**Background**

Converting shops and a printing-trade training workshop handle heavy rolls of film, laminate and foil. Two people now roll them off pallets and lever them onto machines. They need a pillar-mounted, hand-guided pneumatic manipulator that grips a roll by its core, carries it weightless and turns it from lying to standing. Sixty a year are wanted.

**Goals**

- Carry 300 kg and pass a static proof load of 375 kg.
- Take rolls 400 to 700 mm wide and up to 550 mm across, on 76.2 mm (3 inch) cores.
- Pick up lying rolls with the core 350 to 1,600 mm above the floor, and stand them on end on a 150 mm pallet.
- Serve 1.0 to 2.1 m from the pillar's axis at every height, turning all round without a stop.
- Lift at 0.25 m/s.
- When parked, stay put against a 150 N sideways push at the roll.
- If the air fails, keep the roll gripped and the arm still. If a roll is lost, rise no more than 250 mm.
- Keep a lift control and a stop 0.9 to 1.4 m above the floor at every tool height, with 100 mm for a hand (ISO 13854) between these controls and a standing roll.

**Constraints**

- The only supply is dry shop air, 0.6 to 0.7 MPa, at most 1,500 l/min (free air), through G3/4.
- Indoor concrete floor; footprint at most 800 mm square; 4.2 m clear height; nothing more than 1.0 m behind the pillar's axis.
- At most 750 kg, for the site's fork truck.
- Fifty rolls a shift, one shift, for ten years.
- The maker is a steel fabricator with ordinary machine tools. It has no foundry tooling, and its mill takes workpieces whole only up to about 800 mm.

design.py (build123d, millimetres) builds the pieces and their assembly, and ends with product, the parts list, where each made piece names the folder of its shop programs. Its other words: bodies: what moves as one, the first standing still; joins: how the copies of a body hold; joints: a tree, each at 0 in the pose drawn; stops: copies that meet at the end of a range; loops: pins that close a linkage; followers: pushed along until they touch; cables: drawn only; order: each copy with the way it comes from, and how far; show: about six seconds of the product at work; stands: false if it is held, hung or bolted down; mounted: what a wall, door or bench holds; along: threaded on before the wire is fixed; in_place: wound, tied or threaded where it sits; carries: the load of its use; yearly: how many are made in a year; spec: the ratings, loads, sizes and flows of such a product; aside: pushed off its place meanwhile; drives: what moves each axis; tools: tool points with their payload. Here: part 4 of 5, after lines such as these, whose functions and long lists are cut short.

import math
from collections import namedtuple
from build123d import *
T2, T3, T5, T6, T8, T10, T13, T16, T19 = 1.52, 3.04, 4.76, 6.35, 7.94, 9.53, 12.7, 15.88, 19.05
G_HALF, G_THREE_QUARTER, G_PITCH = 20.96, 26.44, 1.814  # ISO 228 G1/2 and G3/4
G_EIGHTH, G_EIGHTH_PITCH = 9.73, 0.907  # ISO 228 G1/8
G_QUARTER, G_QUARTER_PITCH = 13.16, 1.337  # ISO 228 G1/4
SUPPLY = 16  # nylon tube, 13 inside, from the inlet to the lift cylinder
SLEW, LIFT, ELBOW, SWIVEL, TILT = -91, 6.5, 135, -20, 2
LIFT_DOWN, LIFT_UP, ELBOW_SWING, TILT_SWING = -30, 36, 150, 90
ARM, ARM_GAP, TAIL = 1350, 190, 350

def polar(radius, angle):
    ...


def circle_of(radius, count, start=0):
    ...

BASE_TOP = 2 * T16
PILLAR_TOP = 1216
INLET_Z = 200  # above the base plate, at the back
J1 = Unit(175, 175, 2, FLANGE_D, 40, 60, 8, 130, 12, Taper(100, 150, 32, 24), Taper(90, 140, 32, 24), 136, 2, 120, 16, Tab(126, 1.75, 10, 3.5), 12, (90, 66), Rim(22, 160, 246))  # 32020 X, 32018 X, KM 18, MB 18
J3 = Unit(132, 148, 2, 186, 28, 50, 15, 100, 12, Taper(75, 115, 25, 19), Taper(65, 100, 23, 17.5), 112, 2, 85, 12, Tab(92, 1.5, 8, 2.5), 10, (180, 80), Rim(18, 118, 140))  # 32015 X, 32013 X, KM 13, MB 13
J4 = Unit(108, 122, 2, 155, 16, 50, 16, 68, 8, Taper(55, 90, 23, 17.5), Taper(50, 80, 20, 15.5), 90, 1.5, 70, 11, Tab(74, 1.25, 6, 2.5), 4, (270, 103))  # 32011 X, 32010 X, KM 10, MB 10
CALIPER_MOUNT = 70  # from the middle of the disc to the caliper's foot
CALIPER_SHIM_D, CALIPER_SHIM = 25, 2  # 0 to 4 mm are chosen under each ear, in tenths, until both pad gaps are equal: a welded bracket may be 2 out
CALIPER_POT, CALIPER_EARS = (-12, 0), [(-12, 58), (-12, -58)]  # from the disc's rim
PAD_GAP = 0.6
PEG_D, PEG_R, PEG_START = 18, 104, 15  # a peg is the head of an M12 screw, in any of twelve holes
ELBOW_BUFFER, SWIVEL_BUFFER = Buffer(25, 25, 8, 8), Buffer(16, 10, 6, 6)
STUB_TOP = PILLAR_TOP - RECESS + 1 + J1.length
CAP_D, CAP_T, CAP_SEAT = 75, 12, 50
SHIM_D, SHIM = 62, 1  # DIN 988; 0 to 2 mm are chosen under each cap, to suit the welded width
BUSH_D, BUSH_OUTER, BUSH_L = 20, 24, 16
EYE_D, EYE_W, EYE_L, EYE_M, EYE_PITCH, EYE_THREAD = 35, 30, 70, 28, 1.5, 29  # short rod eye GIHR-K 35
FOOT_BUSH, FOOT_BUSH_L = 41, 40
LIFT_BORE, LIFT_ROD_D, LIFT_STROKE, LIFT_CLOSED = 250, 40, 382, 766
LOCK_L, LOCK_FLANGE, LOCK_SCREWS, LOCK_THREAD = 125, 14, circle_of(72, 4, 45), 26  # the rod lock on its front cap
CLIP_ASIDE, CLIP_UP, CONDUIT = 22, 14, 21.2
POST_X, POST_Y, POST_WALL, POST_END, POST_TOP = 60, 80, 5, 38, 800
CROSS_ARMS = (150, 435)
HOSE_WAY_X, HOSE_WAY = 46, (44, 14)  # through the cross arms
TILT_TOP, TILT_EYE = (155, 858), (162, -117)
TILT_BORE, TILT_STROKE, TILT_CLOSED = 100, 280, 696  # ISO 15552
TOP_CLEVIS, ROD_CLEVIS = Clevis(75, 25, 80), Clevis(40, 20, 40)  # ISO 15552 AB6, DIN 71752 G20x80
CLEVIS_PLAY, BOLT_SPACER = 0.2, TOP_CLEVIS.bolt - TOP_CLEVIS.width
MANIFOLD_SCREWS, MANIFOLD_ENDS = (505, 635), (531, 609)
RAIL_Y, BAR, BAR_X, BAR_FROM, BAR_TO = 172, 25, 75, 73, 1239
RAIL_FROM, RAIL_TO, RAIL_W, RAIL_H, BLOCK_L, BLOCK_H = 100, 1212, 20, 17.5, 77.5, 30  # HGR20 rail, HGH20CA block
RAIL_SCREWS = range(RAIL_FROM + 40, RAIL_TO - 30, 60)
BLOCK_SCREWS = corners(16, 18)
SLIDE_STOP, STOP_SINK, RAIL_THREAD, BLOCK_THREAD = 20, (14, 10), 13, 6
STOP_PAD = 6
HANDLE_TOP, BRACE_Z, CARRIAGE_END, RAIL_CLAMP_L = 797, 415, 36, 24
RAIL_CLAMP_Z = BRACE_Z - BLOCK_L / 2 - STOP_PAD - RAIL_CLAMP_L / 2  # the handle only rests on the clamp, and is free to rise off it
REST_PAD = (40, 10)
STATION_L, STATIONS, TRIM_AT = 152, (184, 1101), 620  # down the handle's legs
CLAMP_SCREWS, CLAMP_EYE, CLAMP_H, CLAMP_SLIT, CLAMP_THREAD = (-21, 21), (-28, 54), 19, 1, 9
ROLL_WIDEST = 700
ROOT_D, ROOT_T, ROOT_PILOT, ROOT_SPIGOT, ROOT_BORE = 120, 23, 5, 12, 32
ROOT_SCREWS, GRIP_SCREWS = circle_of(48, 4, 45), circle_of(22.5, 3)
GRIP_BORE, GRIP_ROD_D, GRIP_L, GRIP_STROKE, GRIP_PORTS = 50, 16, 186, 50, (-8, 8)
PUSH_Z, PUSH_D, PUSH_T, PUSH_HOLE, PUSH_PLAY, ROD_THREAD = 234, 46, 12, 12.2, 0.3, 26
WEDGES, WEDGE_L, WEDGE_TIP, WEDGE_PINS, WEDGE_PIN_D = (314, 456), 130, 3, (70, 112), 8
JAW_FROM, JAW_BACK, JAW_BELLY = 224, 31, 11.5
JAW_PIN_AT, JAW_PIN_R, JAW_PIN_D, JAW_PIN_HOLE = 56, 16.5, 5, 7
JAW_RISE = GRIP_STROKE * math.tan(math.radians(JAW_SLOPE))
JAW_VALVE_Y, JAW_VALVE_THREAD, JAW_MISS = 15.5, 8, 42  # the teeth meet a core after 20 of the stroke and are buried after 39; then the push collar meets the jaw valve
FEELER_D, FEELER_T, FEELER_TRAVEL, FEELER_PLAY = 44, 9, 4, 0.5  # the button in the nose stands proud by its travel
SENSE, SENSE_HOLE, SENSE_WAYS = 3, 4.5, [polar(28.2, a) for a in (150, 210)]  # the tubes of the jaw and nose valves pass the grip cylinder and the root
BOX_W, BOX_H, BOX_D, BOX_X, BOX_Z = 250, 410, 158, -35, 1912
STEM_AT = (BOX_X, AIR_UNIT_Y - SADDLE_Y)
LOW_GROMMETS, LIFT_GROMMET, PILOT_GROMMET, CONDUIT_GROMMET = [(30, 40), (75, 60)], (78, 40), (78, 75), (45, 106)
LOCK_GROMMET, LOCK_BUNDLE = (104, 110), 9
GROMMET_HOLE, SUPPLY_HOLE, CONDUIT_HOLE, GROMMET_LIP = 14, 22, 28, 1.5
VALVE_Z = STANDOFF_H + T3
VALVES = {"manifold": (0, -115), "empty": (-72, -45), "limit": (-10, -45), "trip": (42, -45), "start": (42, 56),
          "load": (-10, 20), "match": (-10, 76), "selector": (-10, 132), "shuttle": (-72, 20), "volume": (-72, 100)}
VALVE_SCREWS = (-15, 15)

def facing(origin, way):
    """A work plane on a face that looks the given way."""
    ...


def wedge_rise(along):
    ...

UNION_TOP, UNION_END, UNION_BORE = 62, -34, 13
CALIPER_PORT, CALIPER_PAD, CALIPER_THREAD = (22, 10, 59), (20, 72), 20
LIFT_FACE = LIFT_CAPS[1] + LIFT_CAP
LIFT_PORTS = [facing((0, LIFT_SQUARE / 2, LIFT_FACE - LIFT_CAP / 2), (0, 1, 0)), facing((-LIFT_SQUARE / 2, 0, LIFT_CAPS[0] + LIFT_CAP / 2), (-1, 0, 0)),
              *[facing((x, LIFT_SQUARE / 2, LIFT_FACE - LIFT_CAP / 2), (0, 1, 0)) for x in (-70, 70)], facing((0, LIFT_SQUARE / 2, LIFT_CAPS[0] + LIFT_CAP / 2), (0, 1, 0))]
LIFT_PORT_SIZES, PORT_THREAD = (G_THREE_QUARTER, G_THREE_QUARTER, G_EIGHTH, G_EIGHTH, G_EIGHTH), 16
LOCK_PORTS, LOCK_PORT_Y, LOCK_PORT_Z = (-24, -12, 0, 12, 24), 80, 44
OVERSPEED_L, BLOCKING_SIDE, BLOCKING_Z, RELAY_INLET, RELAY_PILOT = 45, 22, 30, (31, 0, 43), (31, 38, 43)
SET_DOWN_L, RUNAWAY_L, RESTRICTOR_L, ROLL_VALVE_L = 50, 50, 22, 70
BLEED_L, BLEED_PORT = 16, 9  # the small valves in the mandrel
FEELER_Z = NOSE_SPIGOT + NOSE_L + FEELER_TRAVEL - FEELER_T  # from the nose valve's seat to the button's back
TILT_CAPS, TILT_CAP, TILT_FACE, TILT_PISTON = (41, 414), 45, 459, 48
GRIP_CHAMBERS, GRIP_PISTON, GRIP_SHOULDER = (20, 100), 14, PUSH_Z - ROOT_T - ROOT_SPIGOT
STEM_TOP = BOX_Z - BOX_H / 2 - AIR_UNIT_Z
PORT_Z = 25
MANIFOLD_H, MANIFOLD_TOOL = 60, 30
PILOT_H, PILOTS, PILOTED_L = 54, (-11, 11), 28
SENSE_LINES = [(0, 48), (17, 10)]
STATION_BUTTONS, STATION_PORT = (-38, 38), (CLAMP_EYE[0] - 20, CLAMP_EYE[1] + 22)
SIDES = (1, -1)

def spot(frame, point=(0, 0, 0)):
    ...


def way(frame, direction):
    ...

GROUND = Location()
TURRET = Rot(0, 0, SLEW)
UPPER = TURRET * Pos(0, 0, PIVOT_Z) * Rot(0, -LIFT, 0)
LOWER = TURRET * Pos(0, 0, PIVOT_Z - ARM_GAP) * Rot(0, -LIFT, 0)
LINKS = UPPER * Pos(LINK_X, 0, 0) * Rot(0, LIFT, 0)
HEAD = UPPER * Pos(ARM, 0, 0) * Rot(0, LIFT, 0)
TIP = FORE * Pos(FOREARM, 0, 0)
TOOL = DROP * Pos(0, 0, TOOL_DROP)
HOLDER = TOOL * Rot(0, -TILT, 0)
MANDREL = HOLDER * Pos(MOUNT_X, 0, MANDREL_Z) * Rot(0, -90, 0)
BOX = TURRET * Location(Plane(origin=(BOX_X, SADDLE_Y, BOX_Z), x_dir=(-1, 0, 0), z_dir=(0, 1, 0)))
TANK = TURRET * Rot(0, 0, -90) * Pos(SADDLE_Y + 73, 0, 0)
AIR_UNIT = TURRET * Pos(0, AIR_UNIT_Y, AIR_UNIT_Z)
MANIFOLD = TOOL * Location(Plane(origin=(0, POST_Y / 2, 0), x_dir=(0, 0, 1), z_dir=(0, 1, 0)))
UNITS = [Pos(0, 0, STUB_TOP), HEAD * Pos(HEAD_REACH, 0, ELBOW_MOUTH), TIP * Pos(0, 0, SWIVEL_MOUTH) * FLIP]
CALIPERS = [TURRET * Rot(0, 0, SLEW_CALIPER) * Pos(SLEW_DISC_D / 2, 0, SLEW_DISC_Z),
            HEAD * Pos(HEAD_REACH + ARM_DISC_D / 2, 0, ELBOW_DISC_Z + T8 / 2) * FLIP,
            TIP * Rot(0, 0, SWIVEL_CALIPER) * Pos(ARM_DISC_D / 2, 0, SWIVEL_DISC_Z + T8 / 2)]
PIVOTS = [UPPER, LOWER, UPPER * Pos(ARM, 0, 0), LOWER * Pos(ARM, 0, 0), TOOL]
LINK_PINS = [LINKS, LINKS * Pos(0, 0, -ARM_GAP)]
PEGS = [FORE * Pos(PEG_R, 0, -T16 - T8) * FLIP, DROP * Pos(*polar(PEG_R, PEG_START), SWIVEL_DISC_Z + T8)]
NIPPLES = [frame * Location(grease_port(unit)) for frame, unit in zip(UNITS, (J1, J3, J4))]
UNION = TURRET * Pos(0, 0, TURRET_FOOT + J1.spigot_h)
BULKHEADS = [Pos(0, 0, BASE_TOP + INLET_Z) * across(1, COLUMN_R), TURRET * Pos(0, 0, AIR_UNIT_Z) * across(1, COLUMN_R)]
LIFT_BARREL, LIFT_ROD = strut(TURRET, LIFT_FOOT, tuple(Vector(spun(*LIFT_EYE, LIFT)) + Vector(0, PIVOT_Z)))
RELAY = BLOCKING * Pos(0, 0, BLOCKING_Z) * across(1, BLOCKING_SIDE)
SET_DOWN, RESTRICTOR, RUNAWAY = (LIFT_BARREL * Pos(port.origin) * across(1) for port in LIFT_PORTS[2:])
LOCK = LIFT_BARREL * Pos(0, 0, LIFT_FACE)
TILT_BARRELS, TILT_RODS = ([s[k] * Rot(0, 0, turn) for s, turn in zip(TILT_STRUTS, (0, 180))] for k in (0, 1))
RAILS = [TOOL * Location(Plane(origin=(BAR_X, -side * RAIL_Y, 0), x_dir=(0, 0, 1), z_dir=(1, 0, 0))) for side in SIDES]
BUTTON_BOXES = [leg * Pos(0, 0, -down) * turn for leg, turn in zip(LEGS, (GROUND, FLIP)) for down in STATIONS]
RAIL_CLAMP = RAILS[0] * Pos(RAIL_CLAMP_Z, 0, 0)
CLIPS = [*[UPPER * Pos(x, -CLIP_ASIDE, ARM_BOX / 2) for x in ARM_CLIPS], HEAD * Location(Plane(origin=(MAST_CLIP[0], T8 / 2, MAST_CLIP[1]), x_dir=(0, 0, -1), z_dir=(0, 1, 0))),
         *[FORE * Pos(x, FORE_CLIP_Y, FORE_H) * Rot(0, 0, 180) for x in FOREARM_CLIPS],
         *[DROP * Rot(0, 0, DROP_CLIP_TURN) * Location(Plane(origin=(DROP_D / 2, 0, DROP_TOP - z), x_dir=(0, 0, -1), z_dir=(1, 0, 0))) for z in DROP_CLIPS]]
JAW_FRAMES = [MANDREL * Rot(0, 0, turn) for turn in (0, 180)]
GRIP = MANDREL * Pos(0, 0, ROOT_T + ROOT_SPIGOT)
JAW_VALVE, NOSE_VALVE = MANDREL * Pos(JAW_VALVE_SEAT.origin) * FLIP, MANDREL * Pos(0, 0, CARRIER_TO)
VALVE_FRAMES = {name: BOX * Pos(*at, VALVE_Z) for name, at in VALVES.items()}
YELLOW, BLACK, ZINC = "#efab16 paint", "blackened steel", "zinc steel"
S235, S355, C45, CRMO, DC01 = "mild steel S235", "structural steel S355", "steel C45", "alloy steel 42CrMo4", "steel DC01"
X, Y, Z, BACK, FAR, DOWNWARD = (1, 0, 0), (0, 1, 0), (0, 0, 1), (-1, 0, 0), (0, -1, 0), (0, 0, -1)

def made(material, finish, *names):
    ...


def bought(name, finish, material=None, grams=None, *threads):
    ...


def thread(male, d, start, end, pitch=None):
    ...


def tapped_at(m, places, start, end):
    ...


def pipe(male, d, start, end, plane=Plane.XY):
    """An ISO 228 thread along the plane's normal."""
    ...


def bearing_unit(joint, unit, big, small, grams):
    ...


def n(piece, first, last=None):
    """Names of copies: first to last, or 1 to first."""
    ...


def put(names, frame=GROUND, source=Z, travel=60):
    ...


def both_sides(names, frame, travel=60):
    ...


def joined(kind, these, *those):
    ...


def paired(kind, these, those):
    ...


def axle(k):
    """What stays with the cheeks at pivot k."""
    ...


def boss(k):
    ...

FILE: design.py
def washered(first, frame):
    return both_sides(n("Pin washer", first, first + 1), frame) + both_sides(n("Washer screw", first, first + 1), frame)


def washer_set(first, last):
    return n("Pin washer", first, last) + n("Washer screw", first, last)


def journal(joint, k):
    """Bearings, seal and grease nipple of a vertical joint."""
    frame = UNITS[k]
    return [put([f"{joint} big cup-1", f"{joint} big cone-1"], frame, Z, 80), put(f"{joint} seal-1", frame, Z, 40), put([f"{joint} small cup-1", f"{joint} small cone-1"], frame, DOWNWARD, 120),
            put(f"Grease nipple-{k + 1}", NIPPLES[k], Z, 15)]


def spindled(joint, k):
    """The spindle slides through its cones; the nut is set with an axial socket."""
    frame = UNITS[k]
    return [put(f"{joint} seal ring-1", frame, Z, 40), put(f"{joint} spindle-1", frame, Z, 220), put(f"{joint} tab washer-1", frame, DOWNWARD, 80), put(f"{joint} lock nut-1", frame, DOWNWARD, 80)]


def stator(joint):
    return [f"{joint} {name}-1" for name in ("housing", "seal", "big cup", "small cup")]


def rotor(joint):
    return [f"{joint} {name}-1" for name in ("spindle", "seal ring", "tab washer", "lock nut", "big cone", "small cone")]


def caliper(k):
    return [f"Caliper carrier-{k}", *n("Caliper shim", 2 * k - 1, 2 * k), *n("Caliper screw", 2 * k - 1, 2 * k)]


def braked(k):
    return [put([f"Caliper carrier-{k}", f"Caliper-{k}", f"Caliper pad-{k}", f"Caliper piston-{k}"], CALIPERS[k - 1], X, 100),
            put(n("Caliper shim", 2 * k - 1, 2 * k), CALIPERS[k - 1], X), put(n("Caliper screw", 2 * k - 1, 2 * k), CALIPERS[k - 1], Z, 40)]


def pegged(k):
    return [put(f"Stop peg-{k}", PEGS[k - 1], Z, 30), put(f"Peg nut-{k}", PEGS[k - 1], DOWNWARD, 30)]


def clipped(first, last):
    return [step for k in range(first, last + 1) for step in (put(f"Conduit clip-{k}", CLIPS[k - 1], Z, 30), put(f"Clip screw-{k}", CLIPS[k - 1], Z, 30))]


def clips(first, last):
    return n("Conduit clip", first, last) + n("Clip screw", first, last)


def hinge(name, on, moves, frame, axis=FAR, **more):
    return {"name": name, "type": "hinge", "on": on, "moves": moves, "at": spot(frame), "axis": way(frame, axis)} | more


def slide(name, on, moves, frame, axis, **more):
    return {"name": name, "type": "slide", "on": on, "moves": moves, "at": spot(frame), "axis": way(frame, axis)} | more


def loop(a, b, frame):
    return {"between": [a, b], "at": spot(frame), "axis": way(frame, Y)}


def hose(d, *legs, finish="black rubber"):
    """Each leg is a body, a frame and points in it; a point of six numbers has its direction, the others follow their neighbours."""
    stops = [(body, Vector(spot(frame, p[:3])), way(frame, p[3:]) if len(p) > 3 else None) for body, frame, *points in legs for p in points]
    ahead = [(b[1] - a[1]).normalized() for a, b in zip(stops, stops[1:])]
    return {"d": d, "finish": finish, "through": [[body, tuple(at), direction or tuple((ahead[max(k - 1, 0)] + ahead[min(k, len(ahead) - 1)]).normalized())] for k, (body, at, direction) in enumerate(stops)]}


def through_clips(body, first, last, sense):
    return [(body, CLIPS[k - 1], (0, CLIP_ASIDE, CLIP_UP, sense, 0, 0)) for k in range(first, last + 1)]


def to_caliper(body, k):
    x, y, z = CALIPER_PORT
    return [(body, CALIPERS[k], (x, y, z + 30, *DOWNWARD), (x, y, z + 6, *DOWNWARD))]


def in_box(d, *points):
    """A line in the control box through (x, y, heading), at the height of the valves' ports."""
    return hose(d, ("turret", BOX, *[(x, y, VALVE_Z + PORT_Z, *polar(1, a), 0) for x, y, a in points]), finish="blue plastic")


def to_conduit(d, start, *points, aside):
    """A line in the control box that joins the conduit, this far from its middle."""
    x, z = CONDUIT_GROMMET
    return hose(d, ("turret", BOX, start, *points, (x + aside[0], BOX_H / 2 - 22, z + aside[1], *Y)), finish="blue plastic")


def pilot(name, k, heading=Z):
    """A socket on top of a piloted valve, in the control box's coordinates."""
    x, y = VALVES[name]
    return x + PILOTS[k], y, VALVE_Z + PILOT_H + 4, *heading


def valve_port(name, end):
    """The way out of a piloted valve's upper (1) or lower (-1) port."""
    x, y = VALVES[name]
    return x, y + end * (PILOTED_L / 2 + 5), VALVE_Z + PORT_Z, 0, end, 0


def to_cylinder(k, inside, outside, *legs):
    """One of the three 4 mm lines that leave the control box for the lift cylinder."""
    x, z = (at + aside for at, aside in zip(LOCK_GROMMET, polar(2.4, 120 * k)))
    return hose(4, ("turret", BOX, *inside, (x, BOX_H / 2 - 12, z, *Y), (x, BOX_H / 2 + 10, z, *Y)), ("turret", TURRET, *outside), *legs)


def lock_port(k, inward=True):
    """Into or out of a socket of the rod lock."""
    ends = [(LOCK_PORTS[k], LOCK_PORT_Y + y, LOCK_PORT_Z, *(FAR if inward else Y)) for y in (24, 4)]
    return "lift barrel", LOCK, *(ends if inward else ends[::-1])


def ribbon(port, station, end, on_post, on_handle, tubes=6):
    """Six or seven 4 mm tubes side by side, gathered round at each multi-tube plug."""
    plug = circle_of(4.1, 6)
    plug[3:3] = [(0, 0)] * (tubes - 6)
    return [hose(4, ("post", MANIFOLD, (MANIFOLD_ENDS[1] + 4, port[0] + u, port[1] + v, *X)),
                 *[(body, TOOL, *[(x, y + 4.1 * (k - (tubes - 1) / 2), z) for x, y, z in run]) for body, run in (("post", on_post), ("handle", on_handle))],
                 ("handle", BUTTON_BOXES[station], (STATION_PORT[0] + u, STATION_PORT[1] + v, end * (STATION_L / 2 + 4), 0, 0, -end))) for k, (u, v) in enumerate(plug)]


def down_the_post(port, lane):
    """From the valve block, behind the post and through both cross arms."""
    (x, y), (low, high) = port, CROSS_ARMS
    return [("post", MANIFOLD, (MANIFOLD_ENDS[0] - 4, x, y, *BACK)),
            ("post", TOOL, (x + 14, POST_Y / 2 + y, 492), (HOSE_WAY_X + 2, 32 + lane, 468), (HOSE_WAY_X, lane, high + T8 / 2, *DOWNWARD), (38, lane, 370), (58, lane, 295), (38, lane, 220), (HOSE_WAY_X, lane, low + T8 / 2, *DOWNWARD))]


def into_mandrel(k, lane, *points):
    """A sensing tube: down the post, round under the tilt boss, through the root and along the grip cylinder's groove."""
    x, y = SENSE_WAYS[k]
    return hose(SENSE, *down_the_post(SENSE_LINES[k], lane), ("post", TOOL, (53, lane, 45)), ("holder", HOLDER, (24, lane, -49), (-25, lane, -47), (-49, y, -6, *Z)),
                ("holder", MANDREL, *[(x, y, z, *Z) for z in (1 - T16, ROOT_T, JAW_FROM)], *points))


LIFT_CYLINDER = f"low-friction tie-rod air cylinder bore {LIFT_BORE} stroke {LIFT_STROKE}, with rubber end buffers, rear clevis, hardened rod and a seat for a rod lock"
TILT_CYLINDER = f"air cylinder ISO 15552 bore {TILT_BORE} stroke {TILT_STROKE}, with extended rod, clevises, piloted check valves, exhaust flow regulators and an inlet flow regulator on the rod side"
GRIP_CYLINDER = f"round tandem air cylinder bore {GRIP_BORE} stroke {GRIP_STROKE}, double acting, rear ports, two sensor grooves"
GUIDE = "linear guide set HGR20: two rails, four HGH20CA blocks and a hand clamp"
JAW_SENSOR, NOSE_SENSOR = (f"plunger bleed valve M{m}, spring return, with swivel socket for {SENSE} mm tube" for m in (5, 10))
UNION_NAME = f"flanged rotary air union, 1 MPa, with {SUPPLY} mm push-in ends"
CALIPER = "floating disc brake caliper, spring applied 4.2 kN, air released at 0.45 MPa, with quick exhaust"
STATION = "pneumatic control station with up to three hand valves"
AIR_SET = "filter regulator G1/2, 1 MPa, with gauge and shut-off valve"
TANK_SET = "air reservoir 3 litres, 1 MPa, with strap, gauge, relief valve and drain"
ROLLER = "sealed double-row cylindrical roller bearing NNF 5008, 40x68x38"
ALU, GREY = "aluminium 6061-T6", "#cfcfd6 paint"
VALVE_THREADS = tapped_at(5, [(x, 0) for x in VALVE_SCREWS], 0, 10)
# Every screw without a nylon nut is fitted with medium thread locker
SCREWS = {"ISO4762 M12x30": ("Base screw", "Tie screw"), "ISO4762 M12x35": ("Levelling screw", "Swivel screw", "Root screw", "Lock screw"), "ISO4762 M12x40": ("Hub screw",), "ISO4762 M12x25": ("Adapter screw",),
          "ISO4762 M16x60": ("Flange bolt",), "ISO4762 M16x40": ("Turret screw",), "ISO4762 M16x160": ("Weight bolt",), "ISO4032 M16": ("Flange nut",), "ISO7040 M16": ("Weight nut", "Clevis nut"),
          "ISO4762 M10x30": ("Caliper screw",), "ISO4762 M8x20": ("Reservoir screw", "Stop screw"), "ISO7380 M8x16": ("Box screw",), "ISO10642 M8x20": ("Disc screw",),
          "ISO4762 M12x20": ("Stop peg",), "ISO4032 M12": ("Peg nut", "Collar nut"),
          "ISO10642 M12x30": ("Pivot screw",), "ISO10642 M10x25": ("Washer screw",), "ISO10642 M5x20": ("Elbow cap screw",), "ISO10642 M5x16": ("Swivel cap screw",),
          "ISO4762 M5x20": ("Rail screw",), "ISO4762 M5x16": ("Union screw",), "ISO4762 M5x12": ("Valve block screw", "Carriage screw", "Balancer screw"), "ISO4762 M5x50": ("Grip screw",),
          "ISO4762 M4x25": ("Clamp screw",), "ISO7380 M5x16": ("Station screw",), "ISO7380 M5x8": ("Cover screw",), "ISO7380 M5x10": ("Lid screw", "Plate screw", "Valve screw", "Clip screw")}

LIFT_RANGE = [LIFT_DOWN - LIFT, LIFT_UP - LIFT]
ELBOW_RANGE = [-ELBOW_SWING - ELBOW, ELBOW_SWING - ELBOW]
SWIVEL_RANGE = [-180 - SWIVEL, 180 - 2 * PEG_START - SWIVEL]
TILT_RANGE = [-TILT, TILT_SWING - TILT]
HANDLE_RANGE = [RAIL_FROM - RAIL_CLAMP_Z + RAIL_CLAMP_L / 2, RAIL_TO - HANDLE_TOP - BLOCK_L / 2]
AIR, AIR_MOST = 0.7, 0.8  # MPa: the working pressure, and the most that the filter regulator is set to
LIFT_LIMIT = 0.46  # MPa: the limit regulator's setting; the lift floats at 0.18 empty and at 0.41 with 300 kg
LIFT_AREA, TILT_AREA, GRIP_AREA = (math.pi / 4 * squares for squares in (LIFT_BORE ** 2 - LIFT_ROD_D ** 2, 2 * TILT_BORE ** 2, 2 * GRIP_BORE ** 2 - GRIP_ROD_D ** 2))
LIFT_TORQUE = round(LIFT_LIMIT * LIFT_AREA * TAIL / 1000)
BRAKES = (("slew", "turret"), ("elbow", "head"), ("swivel", "forearm"))
NEAR_FAR = ("near", "far")
HANDLE_RIGS = (("Button box-1", [*n("Push button", 2), "Load lever-1"]), ("Button box-2", ["Push button-3", "Brake toggle-1", "Load lever-2"]),
               ("Button box-3", ["Stop button-1", "Start button-1", "Push button-4"]), ("Button box-4", ["Push button-5", "Start button-2", "Stop button-2"]))
SET_BRAKES = {f"{joint} {name}": PAD_GAP for joint, _ in BRAKES for name in ("float", "brake")}
BOX_VALVES = ["Supply manifold-1", *n("Balance regulator", 2), "Trip valve-1", "Start valve-1", "Load valve-1", "Match valve-1", "Selector valve-1", "Pilot volume-1", "Shuttle valve-1"]
# The rail screws, and whether a block stands over each
COVERED = {name: any(abs(x - z) < BLOCK_L / 2 + 5 for z in (HANDLE_TOP, BRACE_Z)) for name, x in zip(n("Rail screw", 2 * len(RAIL_SCREWS)), 2 * list(RAIL_SCREWS))}
LOAD_AT = spot(MANDREL, (0, 0, ROOT_T + ROLL_WIDEST / 2))
RUN_TEE = (100, 110, 112)  # in the control box, where the run air comes back from the rod lock

product = {
    "name": "Pillar-mounted pneumatic roll manipulator, 300 kg",
    "yearly": 60,
    "pieces": {
        **made(S235, YELLOW, "Base gusset", "Pillar rib", "Stub rib", "Stub collar", "Turret rib", "Slew brake bracket", "Saddle", "Fork gusset", "Head shelf",
               "Forearm cap", "Forearm rib", "Drop rib", "Adapter rib", "Post rib", "Rail bar", "Tail tie", "Conduit mast", "Hose guard"),
        **made(S355, YELLOW, "Floor plate", "Base plate", "Stop block", "Elbow stop", "Centring plug", "Beam web", "Cross arm", "Carriage plate", "Handle", "Handle brace",
               "Pillar tube", "Pillar flange", "Slew housing", "Stub flange", "Turret flange", "Turret tube", "Cylinder bracket", "Fork cheek", "Fork bridge", "Pivot boss", "Upper arm", "Lower arm", "Arm end",
               "Tail plate", "Link sleeve", "Link", "Head cheek", "Head deck", "Head front", "Elbow housing", "Forearm flange", "Forearm", "Forearm end", "Swivel housing", "Tip gusset", "Swivel cap",
               "Tool flange", "Drop tube", "Adapter hub", "Adapter flange", "Post", "Cross beam", "Cylinder lug", "Lever", "Mount plate"),
        **made(S355, BLACK, "Slew disc", "Elbow disc", "Swivel disc", "Mandrel root"),
        **made(CRMO, BLACK, "Slew spindle", "Elbow spindle", "Swivel spindle", "Pivot pin", "Foot pin", "Rod pin", "Link pin"),  # from bar that comes quenched and tempered
        **made(C45, BLACK, "Pivot cap", "Pivot sleeve", "Pin washer", "Eye spacer", "Elbow cap", "Slew seal ring", "Elbow seal ring", "Swivel seal ring", "Push collar"),
        **made(S235, BLACK, "Slide stop", "Clamp foot", "Clamp cap"),
        **made(S235, ZINC, "Counterweight", "Trim weight", "Valve plate"),
        **made(S355, "chrome", "Mandrel tube", "Mandrel nose", "Nose button"),
        **made(CRMO, BLACK, "Jaw", "Wedge"),
        **made("aluminium 7075-T6", "aluminium", "Jaw carrier"),
        **made(DC01, YELLOW, "Control box", "Box lid", "Hand hole cover"),
        **{name: bought(size, BLACK) for size, names in SCREWS.items() for name in names},
        "Tilt pivot screw": bought("ISO10642 M12x30", YELLOW),
        "Nose screw": bought("ISO10642 M6x16", ZINC),
        "Carrier screw": bought("ISO10642 M6x45", ZINC),
        "Wedge pin": bought(f"hardened dowel pin ISO 8734 {WEDGE_PIN_D}x40", "steel", "bearing steel 100Cr6"),
        "Jaw pin": bought(f"spring pin ISO 8752 {JAW_PIN_D}x36", BLACK, "spring steel"),
        "Pivot shim": bought(f"shim ring DIN 988 {CAP_SEAT}x{SHIM_D}x{SHIM}", "steel", "steel"),
        "Caliper shim": bought(f"pack of shim washers 10.5x{CALIPER_SHIM_D}, 0.1 to 1 thick", "steel", "steel"),
        "Grease nipple": bought("grease nipple DIN 71412 A M6", ZINC, "steel", None, thread(True, 6, (0, 0, 0), (0, 0, -5.5))),
        "Rope eye": bought("eye bolt DIN 580 M8", ZINC, "steel", None, thread(True, 8, (0, 0, 0), (0, 0, -11))),
        **{name: bought(f"polyurethane buffer {b.d}x{b.high} with steel face and M{b.m} stud", "black rubber", "TPU", None, thread(True, b.m, (0, 0, 0), (0, 0, -b.stud)))
           for name, b in (("Elbow buffer", ELBOW_BUFFER), ("Swivel buffer", SWIVEL_BUFFER))},
        "Stop pad": bought(f"self-adhesive rubber pad {BAR}x{SLIDE_STOP}x{STOP_PAD}", "black rubber", "rubber NR"),
        "Rest pad": bought(f"self-adhesive rubber pad {REST_PAD[0]}x{REST_PAD[1]}x{STOP_PAD}", "black rubber", "rubber NR"),
        "Standoff": bought("STANDOFF M5x12", ZINC),
        "Clinch nut": bought("CLINCH M5", ZINC),
        "Anchor": bought("resin anchor stud M16 with washer and nut", ZINC, "steel"),
        **{name: bought(f"shoulder screw ISO 7379 20x{c.bolt}", BLACK, CRMO, None, thread(True, 16, (0, 0, -c.bolt), (0, 0, -c.bolt - 22))) for name, c in (("Lug bolt", TOP_CLEVIS), ("Lever bolt", ROD_CLEVIS))},
        **{name: bought(f"oiled bronze bush {BUSH_D}x{BUSH_OUTER}x{long}", "bronze", "phosphor bronze") for name, long in (("Link bush", BUSH_L), ("Lug bush", TOP_CLEVIS.slot), ("Lever bush", ROD_CLEVIS.slot))},
        "Bolt spacer": bought(f"spacer ring {BUSH_D}x30x{BOLT_SPACER}", BLACK, C45),
        "Foot bush": bought(f"oiled bronze bush {EYE_D}x{FOOT_BUSH}x{FOOT_BUSH_L}", "bronze", "phosphor bronze"),
        **bearing_unit("Slew", J1, "32020 X", "32018 X", (1900, 1750)),
        **bearing_unit("Elbow", J3, "32015 X", "32013 X", (900, 630)),
        **bearing_unit("Swivel", J4, "32011 X", "32010 X", (550, 370)),
        "Roller inner ring": bought(ROLLER, "steel", "bearing steel 100Cr6", 300),
        "Roller outer ring": bought(ROLLER, "steel", "bearing steel 100Cr6", 260),
        "Air bulkhead": bought(f"push-in bulkhead fitting G3/4, {SUPPLY} mm tube", "nickel", "brass C360", None, pipe(True, G_THREE_QUARTER, 0, -18)),
        "Rotary union body": bought(UNION_NAME, "aluminium", ALU, 160),
        "Rotary union stem": bought(UNION_NAME, "steel", "steel", 120),
        "Caliper carrier": bought(CALIPER, "black paint", "steel", 500, *tapped_at(10, CALIPER_EARS, CALIPER_MOUNT, CALIPER_MOUNT - CALIPER_THREAD)),
        "Caliper": bought(CALIPER, "black paint", "ductile iron", 2900),
        "Caliper pad": bought(CALIPER, "#4a2a28 paint", "bakelite", 40),
        "Caliper piston": bought(CALIPER, "#4a2a28 paint", "steel", 480),
        "Lift cylinder frame": bought(LIFT_CYLINDER, "#26262a paint", ALU, 19000, *[pipe(False, d, 0, -PORT_THREAD, port) for d, port in zip(LIFT_PORT_SIZES, LIFT_PORTS)],
                                      *tapped_at(12, LOCK_SCREWS, LIFT_FACE, LIFT_FACE - LOCK_THREAD)),
        "Lift cylinder barrel": bought(LIFT_CYLINDER, "aluminium", ALU, 4600),
        "Lift cylinder rod": bought(LIFT_CYLINDER, "chrome", C45, 9000, thread(True, EYE_M, (0, 0, EYE_THREAD - EYE_L), (0, 0, -EYE_L), EYE_PITCH)),
        "Lift cylinder eye": bought(f"clamped rod eye GIHR-K {EYE_D}, M{EYE_M}x{EYE_PITCH}", BLACK, C45, 1200, thread(False, EYE_M, (0, 0, -EYE_L), (0, 0, EYE_THREAD + 3 - EYE_L), EYE_PITCH)),
        "Rod lock": bought(f"rod lock for a {LIFT_ROD_D} mm rod, 25 kN both ways, spring applied and self-tightening, air released near balance, with quick exhaust and open signal", "#26262a paint", "steel", 7000),
        "Runaway valve": bought("diaphragm pressure-sensing 3/2 valve G1/8, normally open, vents above 0.005 MPa", "black paint", ALU, 130, pipe(True, G_EIGHTH, 0, -8)),
        "Restrictor": bought("push-in fitting G1/8 with 0.5 mm orifice, 4 mm tube", "nickel", "brass C360", 15, pipe(True, G_EIGHTH, 0, -8)),
        "Overspeed valve": bought("adjustable air fuse G3/4, shuts on excess outflow, resets by its bleed", "aluminium", ALU, 130, pipe(True, G_THREE_QUARTER, 0, -12), pipe(False, G_THREE_QUARTER, OVERSPEED_L, OVERSPEED_L - PORT_THREAD)),
        "Breather": bought("sintered breather G3/4", "bronze", "sintered bronze", 70, pipe(True, G_THREE_QUARTER, 0, -12)),
        "Blocking valve": bought("piloted blocking valve G3/4", "aluminium", ALU, 280, pipe(True, G_THREE_QUARTER, 0, -12), pipe(False, G_HALF, 0, -PORT_THREAD, facing((0, BLOCKING_SIDE, BLOCKING_Z), Y))),
        "Relay valve": bought("pilot-operated relieving regulator G1/2, 1:1, with non-return inlet", GREY, ALU, 750, pipe(True, G_HALF, 0, -12)),
        "Set-down valve": bought("adjustable pressure-sensing 3/2 valve G1/8, normally open", "black paint", ALU, 70, pipe(True, G_EIGHTH, 0, -8)),
        "Roll valve": bought("plunger 3/2 valve M16, 45 mm overtravel", "steel", "steel", 150, thread(True, 16, (0, 0, 0), (0, 0, 2 - T16))),
        "Jaw valve": bought(JAW_SENSOR, "nickel", "brass C360", 9, thread(True, 5, (0, 0, 0), (0, 0, -6))),
        "Jaw valve plunger": bought(JAW_SENSOR, "steel", "stainless steel 303", 2),
        "Nose valve": bought(NOSE_SENSOR, "nickel", "brass C360", 20, thread(True, 10, (0, 0, 0), (0, 0, 10))),
        "Nose valve plunger": bought(NOSE_SENSOR, "steel", "stainless steel 303", 11, thread(True, 5, (0, 0, FEELER_Z), (0, 0, FEELER_Z + FEELER_T - 1))),
        "Grip elbow": bought("extended swivel push-in elbow G1/8, 6 mm tube", "nickel", "brass C360", 40, pipe(True, G_EIGHTH, 0, 7)),
        "Tilt barrel": bought(TILT_CYLINDER, "aluminium", ALU, 3600),
        "Tilt clevis": bought(TILT_CYLINDER, "#454a55 paint", ALU, 700),
        "Tilt rod": bought(TILT_CYLINDER, "chrome", C45, 2400),
        "Rod clevis": bought(TILT_CYLINDER, BLACK, C45, 950),
        "Grip barrel": bought(GRIP_CYLINDER, "aluminium", ALU, 680, *tapped_at(5, GRIP_SCREWS, 0, 14), *[pipe(False, G_EIGHTH, 0, 10, facing((0, y, 0), Z)) for y in GRIP_PORTS]),
        "Grip rod": bought(GRIP_CYLINDER, "chrome", C45, 400, thread(True, 12, (0, 0, GRIP_SHOULDER), (0, 0, GRIP_SHOULDER + ROD_THREAD))),
        "Rail": bought(GUIDE, "steel", "steel", 2460),
        "Rail block": bought(GUIDE, "#44605a paint", "steel", 300, *tapped_at(5, [(x, y) for y, x in BLOCK_SCREWS], BLOCK_H, BLOCK_H - BLOCK_THREAD)),
        "Rail clamp": bought(GUIDE, "steel", "steel", 160),
        "Clamp lever": bought(GUIDE, "#a82838 plastic", "PA6-GF30", 50),
        "Handle balancer": bought("spring balancer, set to 50 N, 0.8 m of wire rope", "black paint", ALU, 1500),
        "Button box": bought(STATION, GREY, ALU, 520, *[thread(False, 5, (*CLAMP_EYE, end * STATION_L / 2), (*CLAMP_EYE, end * (STATION_L / 2 - 10))) for end in SIDES]),
        "Push button": bought(STATION, "black plastic", "PA6", 20),
        "Brake toggle": bought(STATION, "chrome", "steel", 30),
        "Load lever": bought(STATION, "chrome", "steel", 30),
        "Stop button": bought(STATION, "red plastic", "PA6", 25),
        "Start button": bought(STATION, "black plastic", "PA6", 20),
        "Grip regulator": bought("air regulator G1/8 with gauge, 0.7 MPa", "#6a6a70 paint", ALU, 260, *tapped_at(5, [(0, 0)], 0, -10)),
        "Tool valve block": bought("pneumatic valve block: 5/3 tilt, two-hand 5/2 grip with piloted checks, threshold sensor, two bleed sensor relays, AND valves", "black paint", ALU, 750),
        "Reservoir": bought(TANK_SET, YELLOW, S235, 4500),
        "Reservoir gauge": bought(TANK_SET, "black paint", "steel", 90),
        "Filter regulator": bought(AIR_SET, "#38383c paint", ALU, 1300, thread(True, G_HALF, (0, 0, STEM_TOP), (0, 0, STEM_TOP + 16), G_PITCH)),
        "Supply gauge": bought(AIR_SET, "#a9adb5 paint", "steel", 200),
        "Stem nut": bought("lock nut G1/2", "nickel", "brass C360", None, thread(False, G_HALF, (0, 0, 0), (0, 0, 7), G_PITCH)),

        "Supply manifold": bought("air manifold with non-return valve, seven ports", "aluminium", ALU, 700, *VALVE_THREADS,
                                  pipe(False, G_QUARTER, 0, -PORT_THREAD, facing((MANIFOLD_TOOL, 0, MANIFOLD_H), Z))),
        "Balance regulator": bought("precision air regulator G1/4, 0.01 to 0.8 MPa", GREY, ALU, 350, *VALVE_THREADS),
        "Selector valve": bought("3/2 memory valve G1/8, two air pilots, detented in both positions", "black paint", ALU, 180, *VALVE_THREADS),
        "Match valve": bought("air-piloted 3/2 poppet changeover valve G1/8, spring return", "black paint", ALU, 180, *VALVE_THREADS),
        "Start valve": bought("3/2 valve G1/8, spring shut and vented, opened by either of two air pilots", "black paint", ALU, 180, *VALVE_THREADS),
        "Dump valve": bought("air-piloted 3/2 dump valve G1/4, spring shut and vented, with silencer", "black paint", ALU, 200, pipe(True, G_QUARTER, 0, -10)),
        "Shuttle valve": bought("shuttle valve G1/8", "aluminium", ALU, 150, *VALVE_THREADS),
        "Load valve": bought("air-piloted 5/3 valve G1/8, closed centre, with flow regulators", "black paint", ALU, 200, *VALVE_THREADS),
        "Pilot volume": bought("air vessel 0.1 litre, 1 MPa", "aluminium", ALU, 150, *VALVE_THREADS),
        "Trip valve": bought("pressure sequence valve G1/8, vents below 0.5 MPa", GREY, ALU, 220, *VALVE_THREADS),
        "Grommet": bought(f"grommet 8x{GROMMET_HOLE}", "black rubber", "rubber EPDM"),
        "Supply grommet": bought(f"grommet {SUPPLY}x{SUPPLY_HOLE}", "black rubber", "rubber EPDM"),
        "Conduit grommet": bought("grommet 21x28", "black rubber", "rubber EPDM"),
        "Lock grommet": bought(f"grommet {LOCK_BUNDLE}x{GROMMET_HOLE}", "black rubber", "rubber EPDM"),
        "Hose gland": bought("push-on bend relief for a 14 mm hose", "black rubber", "rubber EPDM"),
        "Conduit clip": bought("conduit clip NW17", "black plastic", "PA6"),
        **{name: bought("cable tie 7.6 wide", finish, "PA6") for name, finish in (("Bundle tie", "white plastic"), ("Conduit tie", "white plastic"), ("Loop tie", "black plastic"))},
    },
    "bodies": {
        "pillar": ["Floor plate-1", "Base plate-1", "Pillar tube-1"],
        "turret": [*rotor("Slew"), "Rotary union body-1", *n("Union screw", 2), *n("Turret flange", 3), *n("Turret screw", 6), "Turret tube-1", "Hand hole cover-1", *n("Cover screw", 2),
                   *n("Turret rib", 5), "Hose guard-1", "Cylinder bracket-1", "Foot bush-1", "Slew brake bracket-1",
                   *n("Saddle", 4), "Air bulkhead-2", *n("Fork cheek", 2), "Fork bridge-1", *n("Fork gusset", 2), "Centring plug-1", *n("Flange bolt", 7, 12), *n("Flange nut", 7, 12), *caliper(1), *axle(1), *axle(2),
                   "Reservoir-1", "Reservoir gauge-1", *n("Reservoir screw", 4), "Control box-1", *n("Box screw", 4), *n("Standoff", 4), *n("Clinch nut", 4), *n("Grommet", 3), "Supply grommet-1", "Conduit grommet-1", "Lock grommet-1", "Box lid-1", *n("Lid screw", 4),
                   "Valve plate-1", *n("Plate screw", 4), *n("Valve screw", 2 * len(VALVES)), *BOX_VALVES, "Dump valve-1", "Filter regulator-1", "Supply gauge-1", "Stem nut-1"],
        "upper arm": ["Upper arm-1", "Arm end-1", "Arm end-3", *boss(1), *boss(3), *n("Tail plate", 2), *n("Tail tie", 2), *n("Tie screw", 4), "Counterweight-1", *n("Trim weight", 2), *n("Weight bolt", 2), *n("Weight nut", 2),
                      "Link sleeve-1", *n("Link bush", 2), "Rod pin-1", *n("Eye spacer", 2), *washer_set(7, 8), *clips(1, 3)],
        "lower arm": ["Lower arm-1", "Arm end-2", "Arm end-4", *boss(2), *boss(4), "Link sleeve-2", *n("Link bush", 3, 4)],
        "links": [*n("Link", 2), *n("Link pin", 2), *washer_set(1, 4)],
        "lift barrel": ["Lift cylinder frame-1", "Lift cylinder barrel-1", *n("Overspeed valve", 2), "Breather-1", "Blocking valve-1", "Relay valve-1", "Set-down valve-1", "Foot pin-1", *washer_set(5, 6),
                        "Rod lock-1", *n("Lock screw", 4), "Runaway valve-1", "Restrictor-1"],
        "lift rod": ["Lift cylinder rod-1", "Lift cylinder eye-1"],
        "head": [*n("Head cheek", 2), *n("Head deck", 2), "Head front-1", "Head shelf-1", "Elbow stop-1", *n("Elbow buffer", 2), "Conduit mast-1", *clips(4, 4), "Loop tie-1",
                 *stator("Elbow"), "Grease nipple-2", "Elbow cap-1", *n("Elbow cap screw", 4), *caliper(2), *axle(3), *axle(4)],
        "forearm": ["Forearm-1", *rotor("Elbow"), "Elbow disc-1", "Stop peg-1", "Peg nut-1", "Forearm flange-1", *n("Hub screw", 6), "Forearm end-1", "Forearm cap-1", *n("Forearm rib", 3), *stator("Swivel"),
                    "Grease nipple-3", "Tip gusset-1", "Stop block-1", *n("Swivel buffer", 2), "Swivel cap-1", *n("Swivel cap screw", 4), *caliper(3), *clips(5, 7)],
        "post": ["Post-1", *rotor("Swivel"), "Swivel disc-1", "Stop peg-2", "Peg nut-2", *n("Tool flange", 3), *n("Swivel screw", 6), "Drop tube-1", *n("Drop rib", 6), *clips(8, 9), "Conduit tie-1", "Adapter hub-1",
                 *n("Adapter flange", 2), *n("Adapter rib", 6), *n("Adapter screw", 12), "Post rib-1", "Beam web-1", "Cross beam-1", *n("Cylinder lug", 2), *n("Lug bush", 2), *n("Cross arm", 2), *n("Rail bar", 2), *n("Rail", 2),
                 *n("Rail screw", 2 * len(RAIL_SCREWS)), *n("Slide stop", 4), *n("Stop screw", 4), *n("Stop pad", 4), "Rope eye-1", *boss(5), "Tool valve block-1", *n("Valve block screw", 2)],
        "holder": ["Mount plate-1", *n("Lever", 2), *n("Lever bush", 2), *axle(5), *n("Root screw", 4), "Mandrel root-1", "Mandrel tube-1", "Mandrel nose-1", *n("Nose screw", 4), "Grip barrel-1", *n("Grip screw", 3),
                   *n("Grip elbow", 2), "Jaw carrier-1", *n("Carrier screw", 2), *n("Wedge", 2), *n("Wedge pin", 4), *n("Jaw pin", 4), "Roll valve-1", "Jaw valve-1", "Nose valve-1"],
        "jaw feeler": ["Jaw valve plunger-1"],
        "nose feeler": ["Nose valve plunger-1", "Nose button-1"],
        "grip rod": ["Grip rod-1", "Push collar-1", "Collar nut-1"],
        **{f"jaw {k}": [f"Jaw-{k}"] for k in (1, 2)},
        **{f"{side} barrel": [f"Tilt barrel-{k}", f"Tilt clevis-{k}", f"Lug bolt-{k}", f"Bolt spacer-{k}", f"Clevis nut-{k}"] for k, side in enumerate(NEAR_FAR, 1)},
        **{f"{side} rod": [f"Tilt rod-{k}", f"Rod clevis-{k}", f"Lever bolt-{k}", f"Clevis nut-{k + 2}"] for k, side in enumerate(NEAR_FAR, 1)},
        "handle": ["Handle-1", *n("Handle brace", 2), *n("Carriage plate", 2), *n("Carriage screw", 16), *n("Rail block", 4), *n("Clamp foot", 9), *n("Clamp cap", 9),
                   *n("Clamp screw", 18), *n("Station screw", 9), *n("Button box", 4), *n("Push button", 5), "Brake toggle-1", *n("Load lever", 2), *n("Stop button", 2), "Grip regulator-1",
                   *n("Start button", 2), *n("Hose gland", 4), *n("Bundle tie", 2), "Handle balancer-1", *n("Balancer screw", 2)],
        "handle rest": ["Rail clamp-1", "Clamp lever-1", "Rest pad-1"],
        **{f"{joint} caliper": [f"Caliper-{k}", f"Caliper pad-{k}"] for k, (joint, _) in enumerate(BRAKES, 1)},
        **{f"{joint} pad": [f"Caliper piston-{k}"] for k, (joint, _) in enumerate(BRAKES, 1)},
    },
    # The welds are MAG, made before coating: fillets, bevel welds at the stub's flange and the fork's feet, and butt welds where the coped ends meet their tubes
    "joins": [
        *joined("weld", "Pillar tube-1", "Base plate-1", "Pillar flange-1"),
        *joined("weld", n("Base gusset", 4), "Base plate-1", "Pillar tube-1"),
        *joined("weld", n("Pillar rib", 6), "Pillar flange-1", "Pillar tube-1"),
        *joined("weld", "Slew housing-1", "Stub flange-1", "Stub collar-1"),
        *joined("weld", n("Stub rib", 6), "Stub flange-1", "Slew housing-1", "Stub collar-1"),
        *joined("weld", ["Turret tube-1", "Cylinder bracket-1"], *n("Turret flange", 2)),
        *joined("weld", [*n("Turret rib", 5), "Cylinder bracket-1", *n("Saddle", 4)], "Turret tube-1"),
        *joined("weld", ["Slew brake bracket-1", *n("Turret rib", 5)], "Turret flange-1"),
        *joined("weld", n("Turret rib", 5), "Turret flange-2"),
        ["Hose guard-1", "Turret rib-3", "weld"],
        *joined("weld", n("Fork cheek", 2), "Turret flange-3", "Fork bridge-1"),
        *joined("weld", [*n("Fork gusset", 2), "Centring plug-1"], "Turret flange-3"),
        *paired("weld", n("Fork gusset", 2), n("Fork cheek", 2)),
        *joined("weld", "Upper arm-1", "Arm end-1", "Arm end-3", "Link sleeve-1"),
        *joined("weld", n("Tail plate", 2), "Upper arm-1", "Pivot boss-1"),
        *joined("weld", "Lower arm-1", "Arm end-2", "Arm end-4", "Link sleeve-2"),
        *paired("weld", n("Arm end", 4), n("Pivot boss", 4)),
        *joined("weld", n("Head deck", 2), "Elbow housing-1", *n("Head cheek", 2), "Head front-1"),
        *joined("weld", "Head front-1", *n("Head cheek", 2), "Head shelf-1"),
        *joined("weld", ["Elbow stop-1", "Conduit mast-1"], "Head deck-1"),
        ["Conduit mast-1", "Elbow stop-1", "weld"],
        *joined("weld", "Forearm-1", "Forearm flange-1", "Forearm cap-1", "Forearm end-1", "Tip gusset-1", "Stop block-1"),
        *joined("weld", n("Forearm rib", 3), "Forearm flange-1"),
        *paired("weld", n("Forearm rib", 3), ["Forearm-1", "Forearm cap-1", "Forearm-1"]),
        *joined("weld", "Swivel housing-1", "Forearm end-1", "Tip gusset-1"),
        *joined("weld", [*n("Tool flange", 2), *n("Drop rib", 6)], "Drop tube-1"),
        *joined("weld", n("Drop rib", 3), "Tool flange-1"),
        *joined("weld", n("Drop rib", 4, 6), "Tool flange-2"),
        *joined("weld", [*n("Adapter flange", 2), *n("Adapter rib", 6)], "Adapter hub-1"),
        *joined("weld", n("Adapter rib", 6), "Adapter flange-2"),
        *joined("weld", "Post-1", "Tool flange-3", "Pivot boss-5", "Post rib-1", "Beam web-1", "Cross beam-1", *n("Cross arm", 2)),
        *joined("weld", ["Post rib-1", "Beam web-1"], "Tool flange-3"),
        *joined("weld", [*n("Cylinder lug", 2), "Beam web-1"], "Cross beam-1"),
        *joined("weld", n("Rail bar", 2), "Cross beam-1", *n("Cross arm", 2)),
        *joined("weld", n("Lever", 2), "Mount plate-1"),
        ["Mandrel tube-1", "Mandrel root-1", "weld"],
        *joined("weld", [*n("Carriage plate", 2), *n("Handle brace", 2)], "Handle-1"),
        *paired("weld", n("Handle brace", 2), n("Carriage plate", 2)),
        *[[f"{joint} {name}-1", f"{joint} housing-1", "press"] for joint in ("Slew", "Elbow", "Swivel") for name in ("seal", "big cup", "small cup")],
        *[[f"Roller outer ring-{k}", f"Pivot boss-{(k + 1) // 2}", "press"] for k in range(1, 11)],
        *paired("press", n("Link bush", 4) + n("Lug bush", 2) + n("Lever bush", 2), ["Link sleeve-1", "Link sleeve-1", "Link sleeve-2", "Link sleeve-2", *n("Cylinder lug", 2), *n("Lever", 2)]),
        ["Foot bush-1", "Cylinder bracket-1", "press"],
        *joined("press", n("Wedge pin", 4) + n("Jaw pin", 4), "Jaw carrier-1"),
        *paired("glue", n("Stop pad", 4), n("Slide stop", 4)),
        ["Rest pad-1", "Rail clamp-1", "glue"],
        *paired("press", n("Hose gland", 4), n("Button box", 4)),
        *joined("press", [*n("Standoff", 4), *n("Clinch nut", 4)], "Control box-1"),  # they clinch: the sheet flows into their undercuts
        *joined("snap", [*n("Grommet", 3), "Supply grommet-1", "Conduit grommet-1", "Lock grommet-1"], "Control box-1"),
        *joined("clamp", n("Clamp foot", 9) + n("Clamp cap", 9), "Handle-1"),
    ],
    # Lift and tilt end where their cylinders do. The handle lies on its clamped rest with the 105 N that its balancer leaves, wherever that is set.
    # The floor or a foot lifts it off with that force, and at the lowest lift it can still rise until it clears the floor by 120 (ISO 13854).
    "joints": [
        hinge("slew", "pillar", "turret", Pos(0, 0, STUB_TOP), Z),
        hinge("lift", "turret", "upper arm", UPPER, range=LIFT_RANGE, after={"handle slide": HANDLE_RANGE[1]}),
        hinge("lower arm pivot", "turret", "lower arm", LOWER),
        hinge("head pivot", "upper arm", "head", HEAD),
        hinge("link pivot", "upper arm", "links", LINKS),
        hinge("lift cylinder swing", "turret", "lift barrel", LIFT_BARREL),
        slide("lift stroke", "lift barrel", "lift rod", LIFT_BARREL * Pos(0, 0, LIFT_FACE), Z),
        hinge("elbow", "head", "forearm", UNITS[1], Z, range=ELBOW_RANGE),
        hinge("swivel", "forearm", "post", TIP, Z, range=SWIVEL_RANGE),
        hinge("tilt", "post", "holder", TOOL, range=TILT_RANGE),
        *[hinge(f"{side} cylinder swing", "post", f"{side} barrel", frame) for side, frame in zip(NEAR_FAR, TILT_BARRELS)],
        *[slide(f"{side} stroke", f"{side} barrel", f"{side} rod", frame * Pos(0, 0, TILT_FACE), Z) for side, frame in zip(NEAR_FAR, TILT_BARRELS)],
        slide("grip", "holder", "grip rod", GRIP * Pos(0, 0, GRIP_L - 10), Z, range=[0, GRIP_STROKE]),
        *[slide(f"jaw {k} slide", "holder", f"jaw {k}", frame * Pos(wedge_rise(WEDGE_L / 2), 0, min(WEDGES) + WEDGE_L / 2), (JAW_RISE, 0, GRIP_STROKE)) for k, frame in enumerate(JAW_FRAMES, 1)],
        slide("handle slide", "post", "handle", RAILS[0] * Pos(BRACE_Z, 0, RAIL_H / 2), X, range=HANDLE_RANGE, after={"rest slide": HANDLE_RANGE[0]}, holds_by=["Rest pad-1", "Rail block-2"]),
        slide("rest slide", "post", "handle rest", RAIL_CLAMP * Pos(0, 0, RAIL_H / 2), X, range=HANDLE_RANGE, after={"handle slide": HANDLE_RANGE[1]}, holds_by=["Rail clamp-1", "Rail-1"]),
        slide("jaw valve stroke", "holder", "jaw feeler", JAW_VALVE * Pos(0, 0, BLEED_L - 2), DOWNWARD, range=[0, GRIP_STROKE - JAW_MISS + 1]),
        slide("nose valve stroke", "holder", "nose feeler", NOSE_VALVE * Pos(0, 0, 5), DOWNWARD, range=[0, FEELER_TRAVEL], holds_by="load"),
        *[slide(f"{joint} float", on, f"{joint} caliper", frame * Pos(*CALIPER_EARS[0], 40), Z, range=[0, PAD_GAP], holds_by="load") for (joint, on), frame in zip(BRAKES, CALIPERS)],
        *[slide(f"{joint} brake", on, f"{joint} pad", frame * Pos(*CALIPER_POT, CALIPER_MOUNT - 5), DOWNWARD, range=[0, PAD_GAP], holds_by="load") for (joint, on), frame in zip(BRAKES, CALIPERS)],
    ],
    "loops": [
        loop("head", "lower arm", PIVOTS[3]),
        loop("links", "lower arm", LINK_PINS[1]),
        loop("lift rod", "upper arm", LIFT_ROD),
        *[loop(f"{side} rod", "holder", frame) for side, frame in zip(NEAR_FAR, TILT_RODS)],
        *[loop(f"jaw {k}", "grip rod", frame * Pos(PUSH_D / 2 - 3, 0, PUSH_Z + PUSH_T / 2)) | {"type": "slot", "along": way(frame, X)} for k, frame in enumerate(JAW_FRAMES, 1)],
    ],
    "followers": [{"joint": "jaw valve stroke", "between": ["Jaw valve plunger-1", "Push collar-1"], "toward": -1}],
    "stops": [
        *[{"joint": joint, "at": end, "between": [peg, f"{joint.title()} buffer-{k}"]} for joint, peg, ends in (("elbow", "Stop peg-1", ELBOW_RANGE), ("swivel", "Stop peg-2", SWIVEL_RANGE)) for end, k in zip(ends, (2, 1))],
        {"joint": "rest slide", "at": HANDLE_RANGE[0], "between": ["Rail clamp-1", "Stop pad-1"]},
        {"joint": "rest slide", "at": HANDLE_RANGE[1], "between": ["Rest pad-1", "Rail block-2"]},
        {"joint": "handle slide", "at": HANDLE_RANGE[0], "between": ["Rail block-2", "Rest pad-1"]},
        {"joint": "handle slide", "at": HANDLE_RANGE[1], "between": ["Rail block-1", "Stop pad-2"]},
        {"joint": "grip", "at": 0, "between": ["Grip rod-1", "Grip barrel-1"]},
        {"joint": "grip", "at": GRIP_STROKE, "between": ["Grip rod-1", "Grip barrel-1"]},
        *[stop for k, (joint, _) in enumerate(BRAKES, 1) for stop in (
            {"joint": f"{joint} float", "at": 0, "between": [f"Caliper-{k}", f"Caliper carrier-{k}"]},
            {"joint": f"{joint} float", "at": PAD_GAP, "between": [f"Caliper pad-{k}", f"{joint.title()} disc-1"]},
            {"joint": f"{joint} brake", "at": 0, "between": [f"Caliper piston-{k}", f"Caliper-{k}"]},
            {"joint": f"{joint} brake", "at": PAD_GAP, "between": [f"Caliper piston-{k}", f"{joint.title()} disc-1"]})],
    ],
    # Slew, elbow and swivel are pushed round by hand and held by their brakes: 570 N m on the slew and 430 on the others, at a pad friction of 0.4.
    # The lift cylinder only balances, and the hand moves the load; its brake is the rod lock. The "brake" of the tilt is air shut in by its check valves
    # Both tilt cylinders push on the holder, and the rating is their sum
    "drives": [
        {"joint": "lift", "by": ["Lift cylinder barrel-1", "Lift cylinder rod-1"], "rated": LIFT_TORQUE, "peak": LIFT_TORQUE, "speed": 15, "brake": True},
        {"joint": "tilt", "by": ["Tilt barrel-1", "Tilt rod-1"], "rated": round(AIR * TILT_AREA * TILT_EYE[0] / 1000), "peak": round(AIR_MOST * TILT_AREA * TILT_EYE[0] / 1000), "speed": 15, "brake": True},
        {"joint": "grip", "by": ["Grip barrel-1", "Grip rod-1"], "rated": round(AIR * GRIP_AREA), "peak": round(AIR_MOST * GRIP_AREA), "speed": 30},
    ],
    # Rolls are 400 to 700 wide. Those under 650 leave the nose standing out, and are picked up or put down on end only on a stand that lets it through.
    "tools": [{"on": "Mandrel tube-1", "at": LOAD_AT, "payload_kg": 300}],
    "carries": [{"on": ["Mandrel tube-1"], "newtons": 2943}],
    # Air takes the place of electrics; there is no electrical supply.
    # Supply, 0.6 to 0.7 MPa, 1,350 l/min at full lifting speed, 16 mm: G3/4 inlet, rotary union, filter regulator, manifold with non-return valve, reservoir, relay.
    # Lift: relay, blocking valve and overspeed valve are screwed into the rod side's port, with no hose between. Either overspeed valve shuts at 0.6 m/s of the tool.
    # Lost roll: the cap side's shuts, the runaway valve behind it vents the run air, and the rod lock, which sets in 50 ms, stops the arm within 200 mm.
    # Balance pilot, 6 mm: the shuttle valve gives the relay the higher of the empty regulator and the pilot volume. Gripping alone changes neither.
    # A load lever fills the volume from the limit regulator, or bleeds it, through the load, match and selector valves, until a roll of any weight floats.
    # Roll signal, 4 mm: the roll valve, the grip's threshold sensor and the jaw valve's relay in series. Jaws that find no core run on and open the jaw valve, so there is no signal.
    # The signal sets the selector, which stays set without it and without air. Only the release resets it and vents the volume.
    # Release, 4 mm: both hands, the nose valve's relay, the rod lock's open signal and the set-down valve in series. That passes air only below 0.19 MPa in the lift cylinder,
    # so the jaws open only when the weight is off the arm, and neither the nose nor the lock carries it. The jaw and nose valves bleed their 3 mm lines when pressed, as a split line does.
    # Run air, 4 mm: from ahead of the non-return valve through the trip valve, both stop buttons, the start valve and the runaway valve to the rod lock and the pilots of the blocking, match and dump valves.
    # It also holds the start valve open. Once a stop button, a runaway, a burst line or a supply below 0.5 MPa has vented it, only a start button, fed from behind the stop buttons, brings it back.
    # Without it the lift is locked and shut in, and the dump valve vents the tool's supply: all three brakes spring on, tilt and grip stand on their check valves, and their buttons and the load levers are dead.
    # The match valve then joins the volume to the rod side, through the restrictor, in place of the load valve: the relay starts again at the cylinder's own pressure.
    # If air has leaked or the roll is gone, the lock stays tight until a load lever has brought back the balance.
    # Tilt, 8 mm: both exhausts are throttled. The roll drives the stroke down, so the rod sides' inflow is throttled too, behind the tap for the check valves' pilots.
    # Conduit NW17: tool supply (8 mm) and nine 4 mm tubes: run air out and back, start, brakes, load up, load down, roll signal, release out and back.
    # It ends at the tool's valve block, which feeds the tilt cylinders (8 mm), the grip (6 mm) and two ribbons to the handle.
    # Near ribbon: tool supply, tilt up, tilt down, load up, load down, brakes from the toggle. Far ribbon: grip, release, run air out and back, start, grip pressure out and back.
    "cables": [
        hose(SUPPLY, ("pillar", BULKHEADS[0], (0, 0, -12, *DOWNWARD)), ("pillar", GROUND, (0, -40, BASE_TOP + INLET_Z + 120, *Z), (0, 50, 750, *Z), (0, 0, PILLAR_TOP - T19, *Z)), ("pillar", UNION, (0, 0, UNION_END + 14, *Z)),
             finish="blue plastic"),
        hose(SUPPLY, ("turret", UNION, (0, 0, UNION_TOP - 14, *Z), (0, 0, UNION_TOP + 15, *Z)), ("turret", BULKHEADS[1], (0, 0, -12, *Z)), finish="blue plastic"),
        hose(SUPPLY, ("turret", BULKHEADS[1], (0, 0, 16, *Z)), ("turret", AIR_UNIT, (0, -36, 0, *Y))),
        hose(SUPPLY, ("turret", AIR_UNIT, (0, 0, STEM_TOP + 12, *Z)), ("turret", BOX, (BOX_X, -135, STEM_AT[1], *Y)), finish="blue plastic"),
        hose(8, ("turret", BOX, (30, -135, VALVE_Z + PORT_Z, *FAR), (30, -BOX_H / 2, 40, *FAR)), ("turret", TURRET, (-85, 140, 1670), (-132, 80, 1720), (-146, 0, 1790), (-132, -80, 1760), (-110, -150, 1700), (-70, -187, 1685)),
             ("turret", TANK, (0, -16, 1685, *Y))),
        *[in_box(d, (VALVES[name][0], -95, 90), (VALVES[name][0], -75, 90)) for d, name in ((6, "empty"), (6, "limit"), (4, "trip"))],
        *[in_box(6, (VALVES[name][0], start, 90), (VALVES[name][0], end, 90)) for name, start, end in (("shuttle", -15, 2), ("volume", 38, 55), ("load", -15, 1), ("match", 39, 57), ("selector", 95, 113))],
        in_box(6, (-10, 151, 90), (-41, 184, 180), (-72, 145, -90)),
        hose(6, ("turret", VALVE_FRAMES["shuttle"], (0, 0, 40, *Z)), ("turret", BOX, (-55, 45, 120), (30, 90, 135), (78, 150, 85), (PILOT_GROMMET[0], BOX_H / 2, PILOT_GROMMET[1], *Y)),
             ("turret", TURRET, (-135, 186, 2160), (-200, 178, 2160)), ("lift barrel", RELAY, (75, *RELAY_PILOT[1:], *BACK), (36, *RELAY_PILOT[1:], *BACK))),
        hose(SUPPLY, ("turret", BOX, (LIFT_GROMMET[0], -95, VALVE_Z + PORT_Z, *Y), (LIFT_GROMMET[0], BOX_H / 2, LIFT_GROMMET[1], *Y)), ("turret", TURRET, (-135, 175, 2195), (-195, 208, 2190)),
             ("lift barrel", RELAY, (62, *RELAY_INLET[1:], *BACK), (40, *RELAY_INLET[1:], *BACK))),
        # Run air
        to_conduit(4, (42, -15, VALVE_Z + PORT_Z, *Y), (42, 4, 62, *Z), (42, 40, 100, *Y), aside=polar(6, 270)),
        to_conduit(4, valve_port("start", 1), (46, 125, 68), aside=polar(6, 310)),
        to_conduit(4, pilot("start", 0), (33, 78, 94, *Y), aside=polar(6, 230)),
        to_cylinder(0, [valve_port("start", -1), (54, 20, 50), (82, 34, 66), (106, 100, 90)], [(-160, 240, 2150), (-190, 262, 2110), (-230, 258, 1850)],
                    ("lift barrel", RUNAWAY, (30, 4, RUNAWAY_L + 45), (0, 4, RUNAWAY_L + 10, *DOWNWARD), (0, 4, RUNAWAY_L - 6, *DOWNWARD))),
        hose(4, ("lift barrel", RUNAWAY, (0, -4, RUNAWAY_L - 6, *Z), (0, -4, RUNAWAY_L + 6, *Z), (-26, -46, RUNAWAY_L + 32), (-100, -300, 30), (-100, -480, 30), (-30, -545, 20)), lock_port(3)),
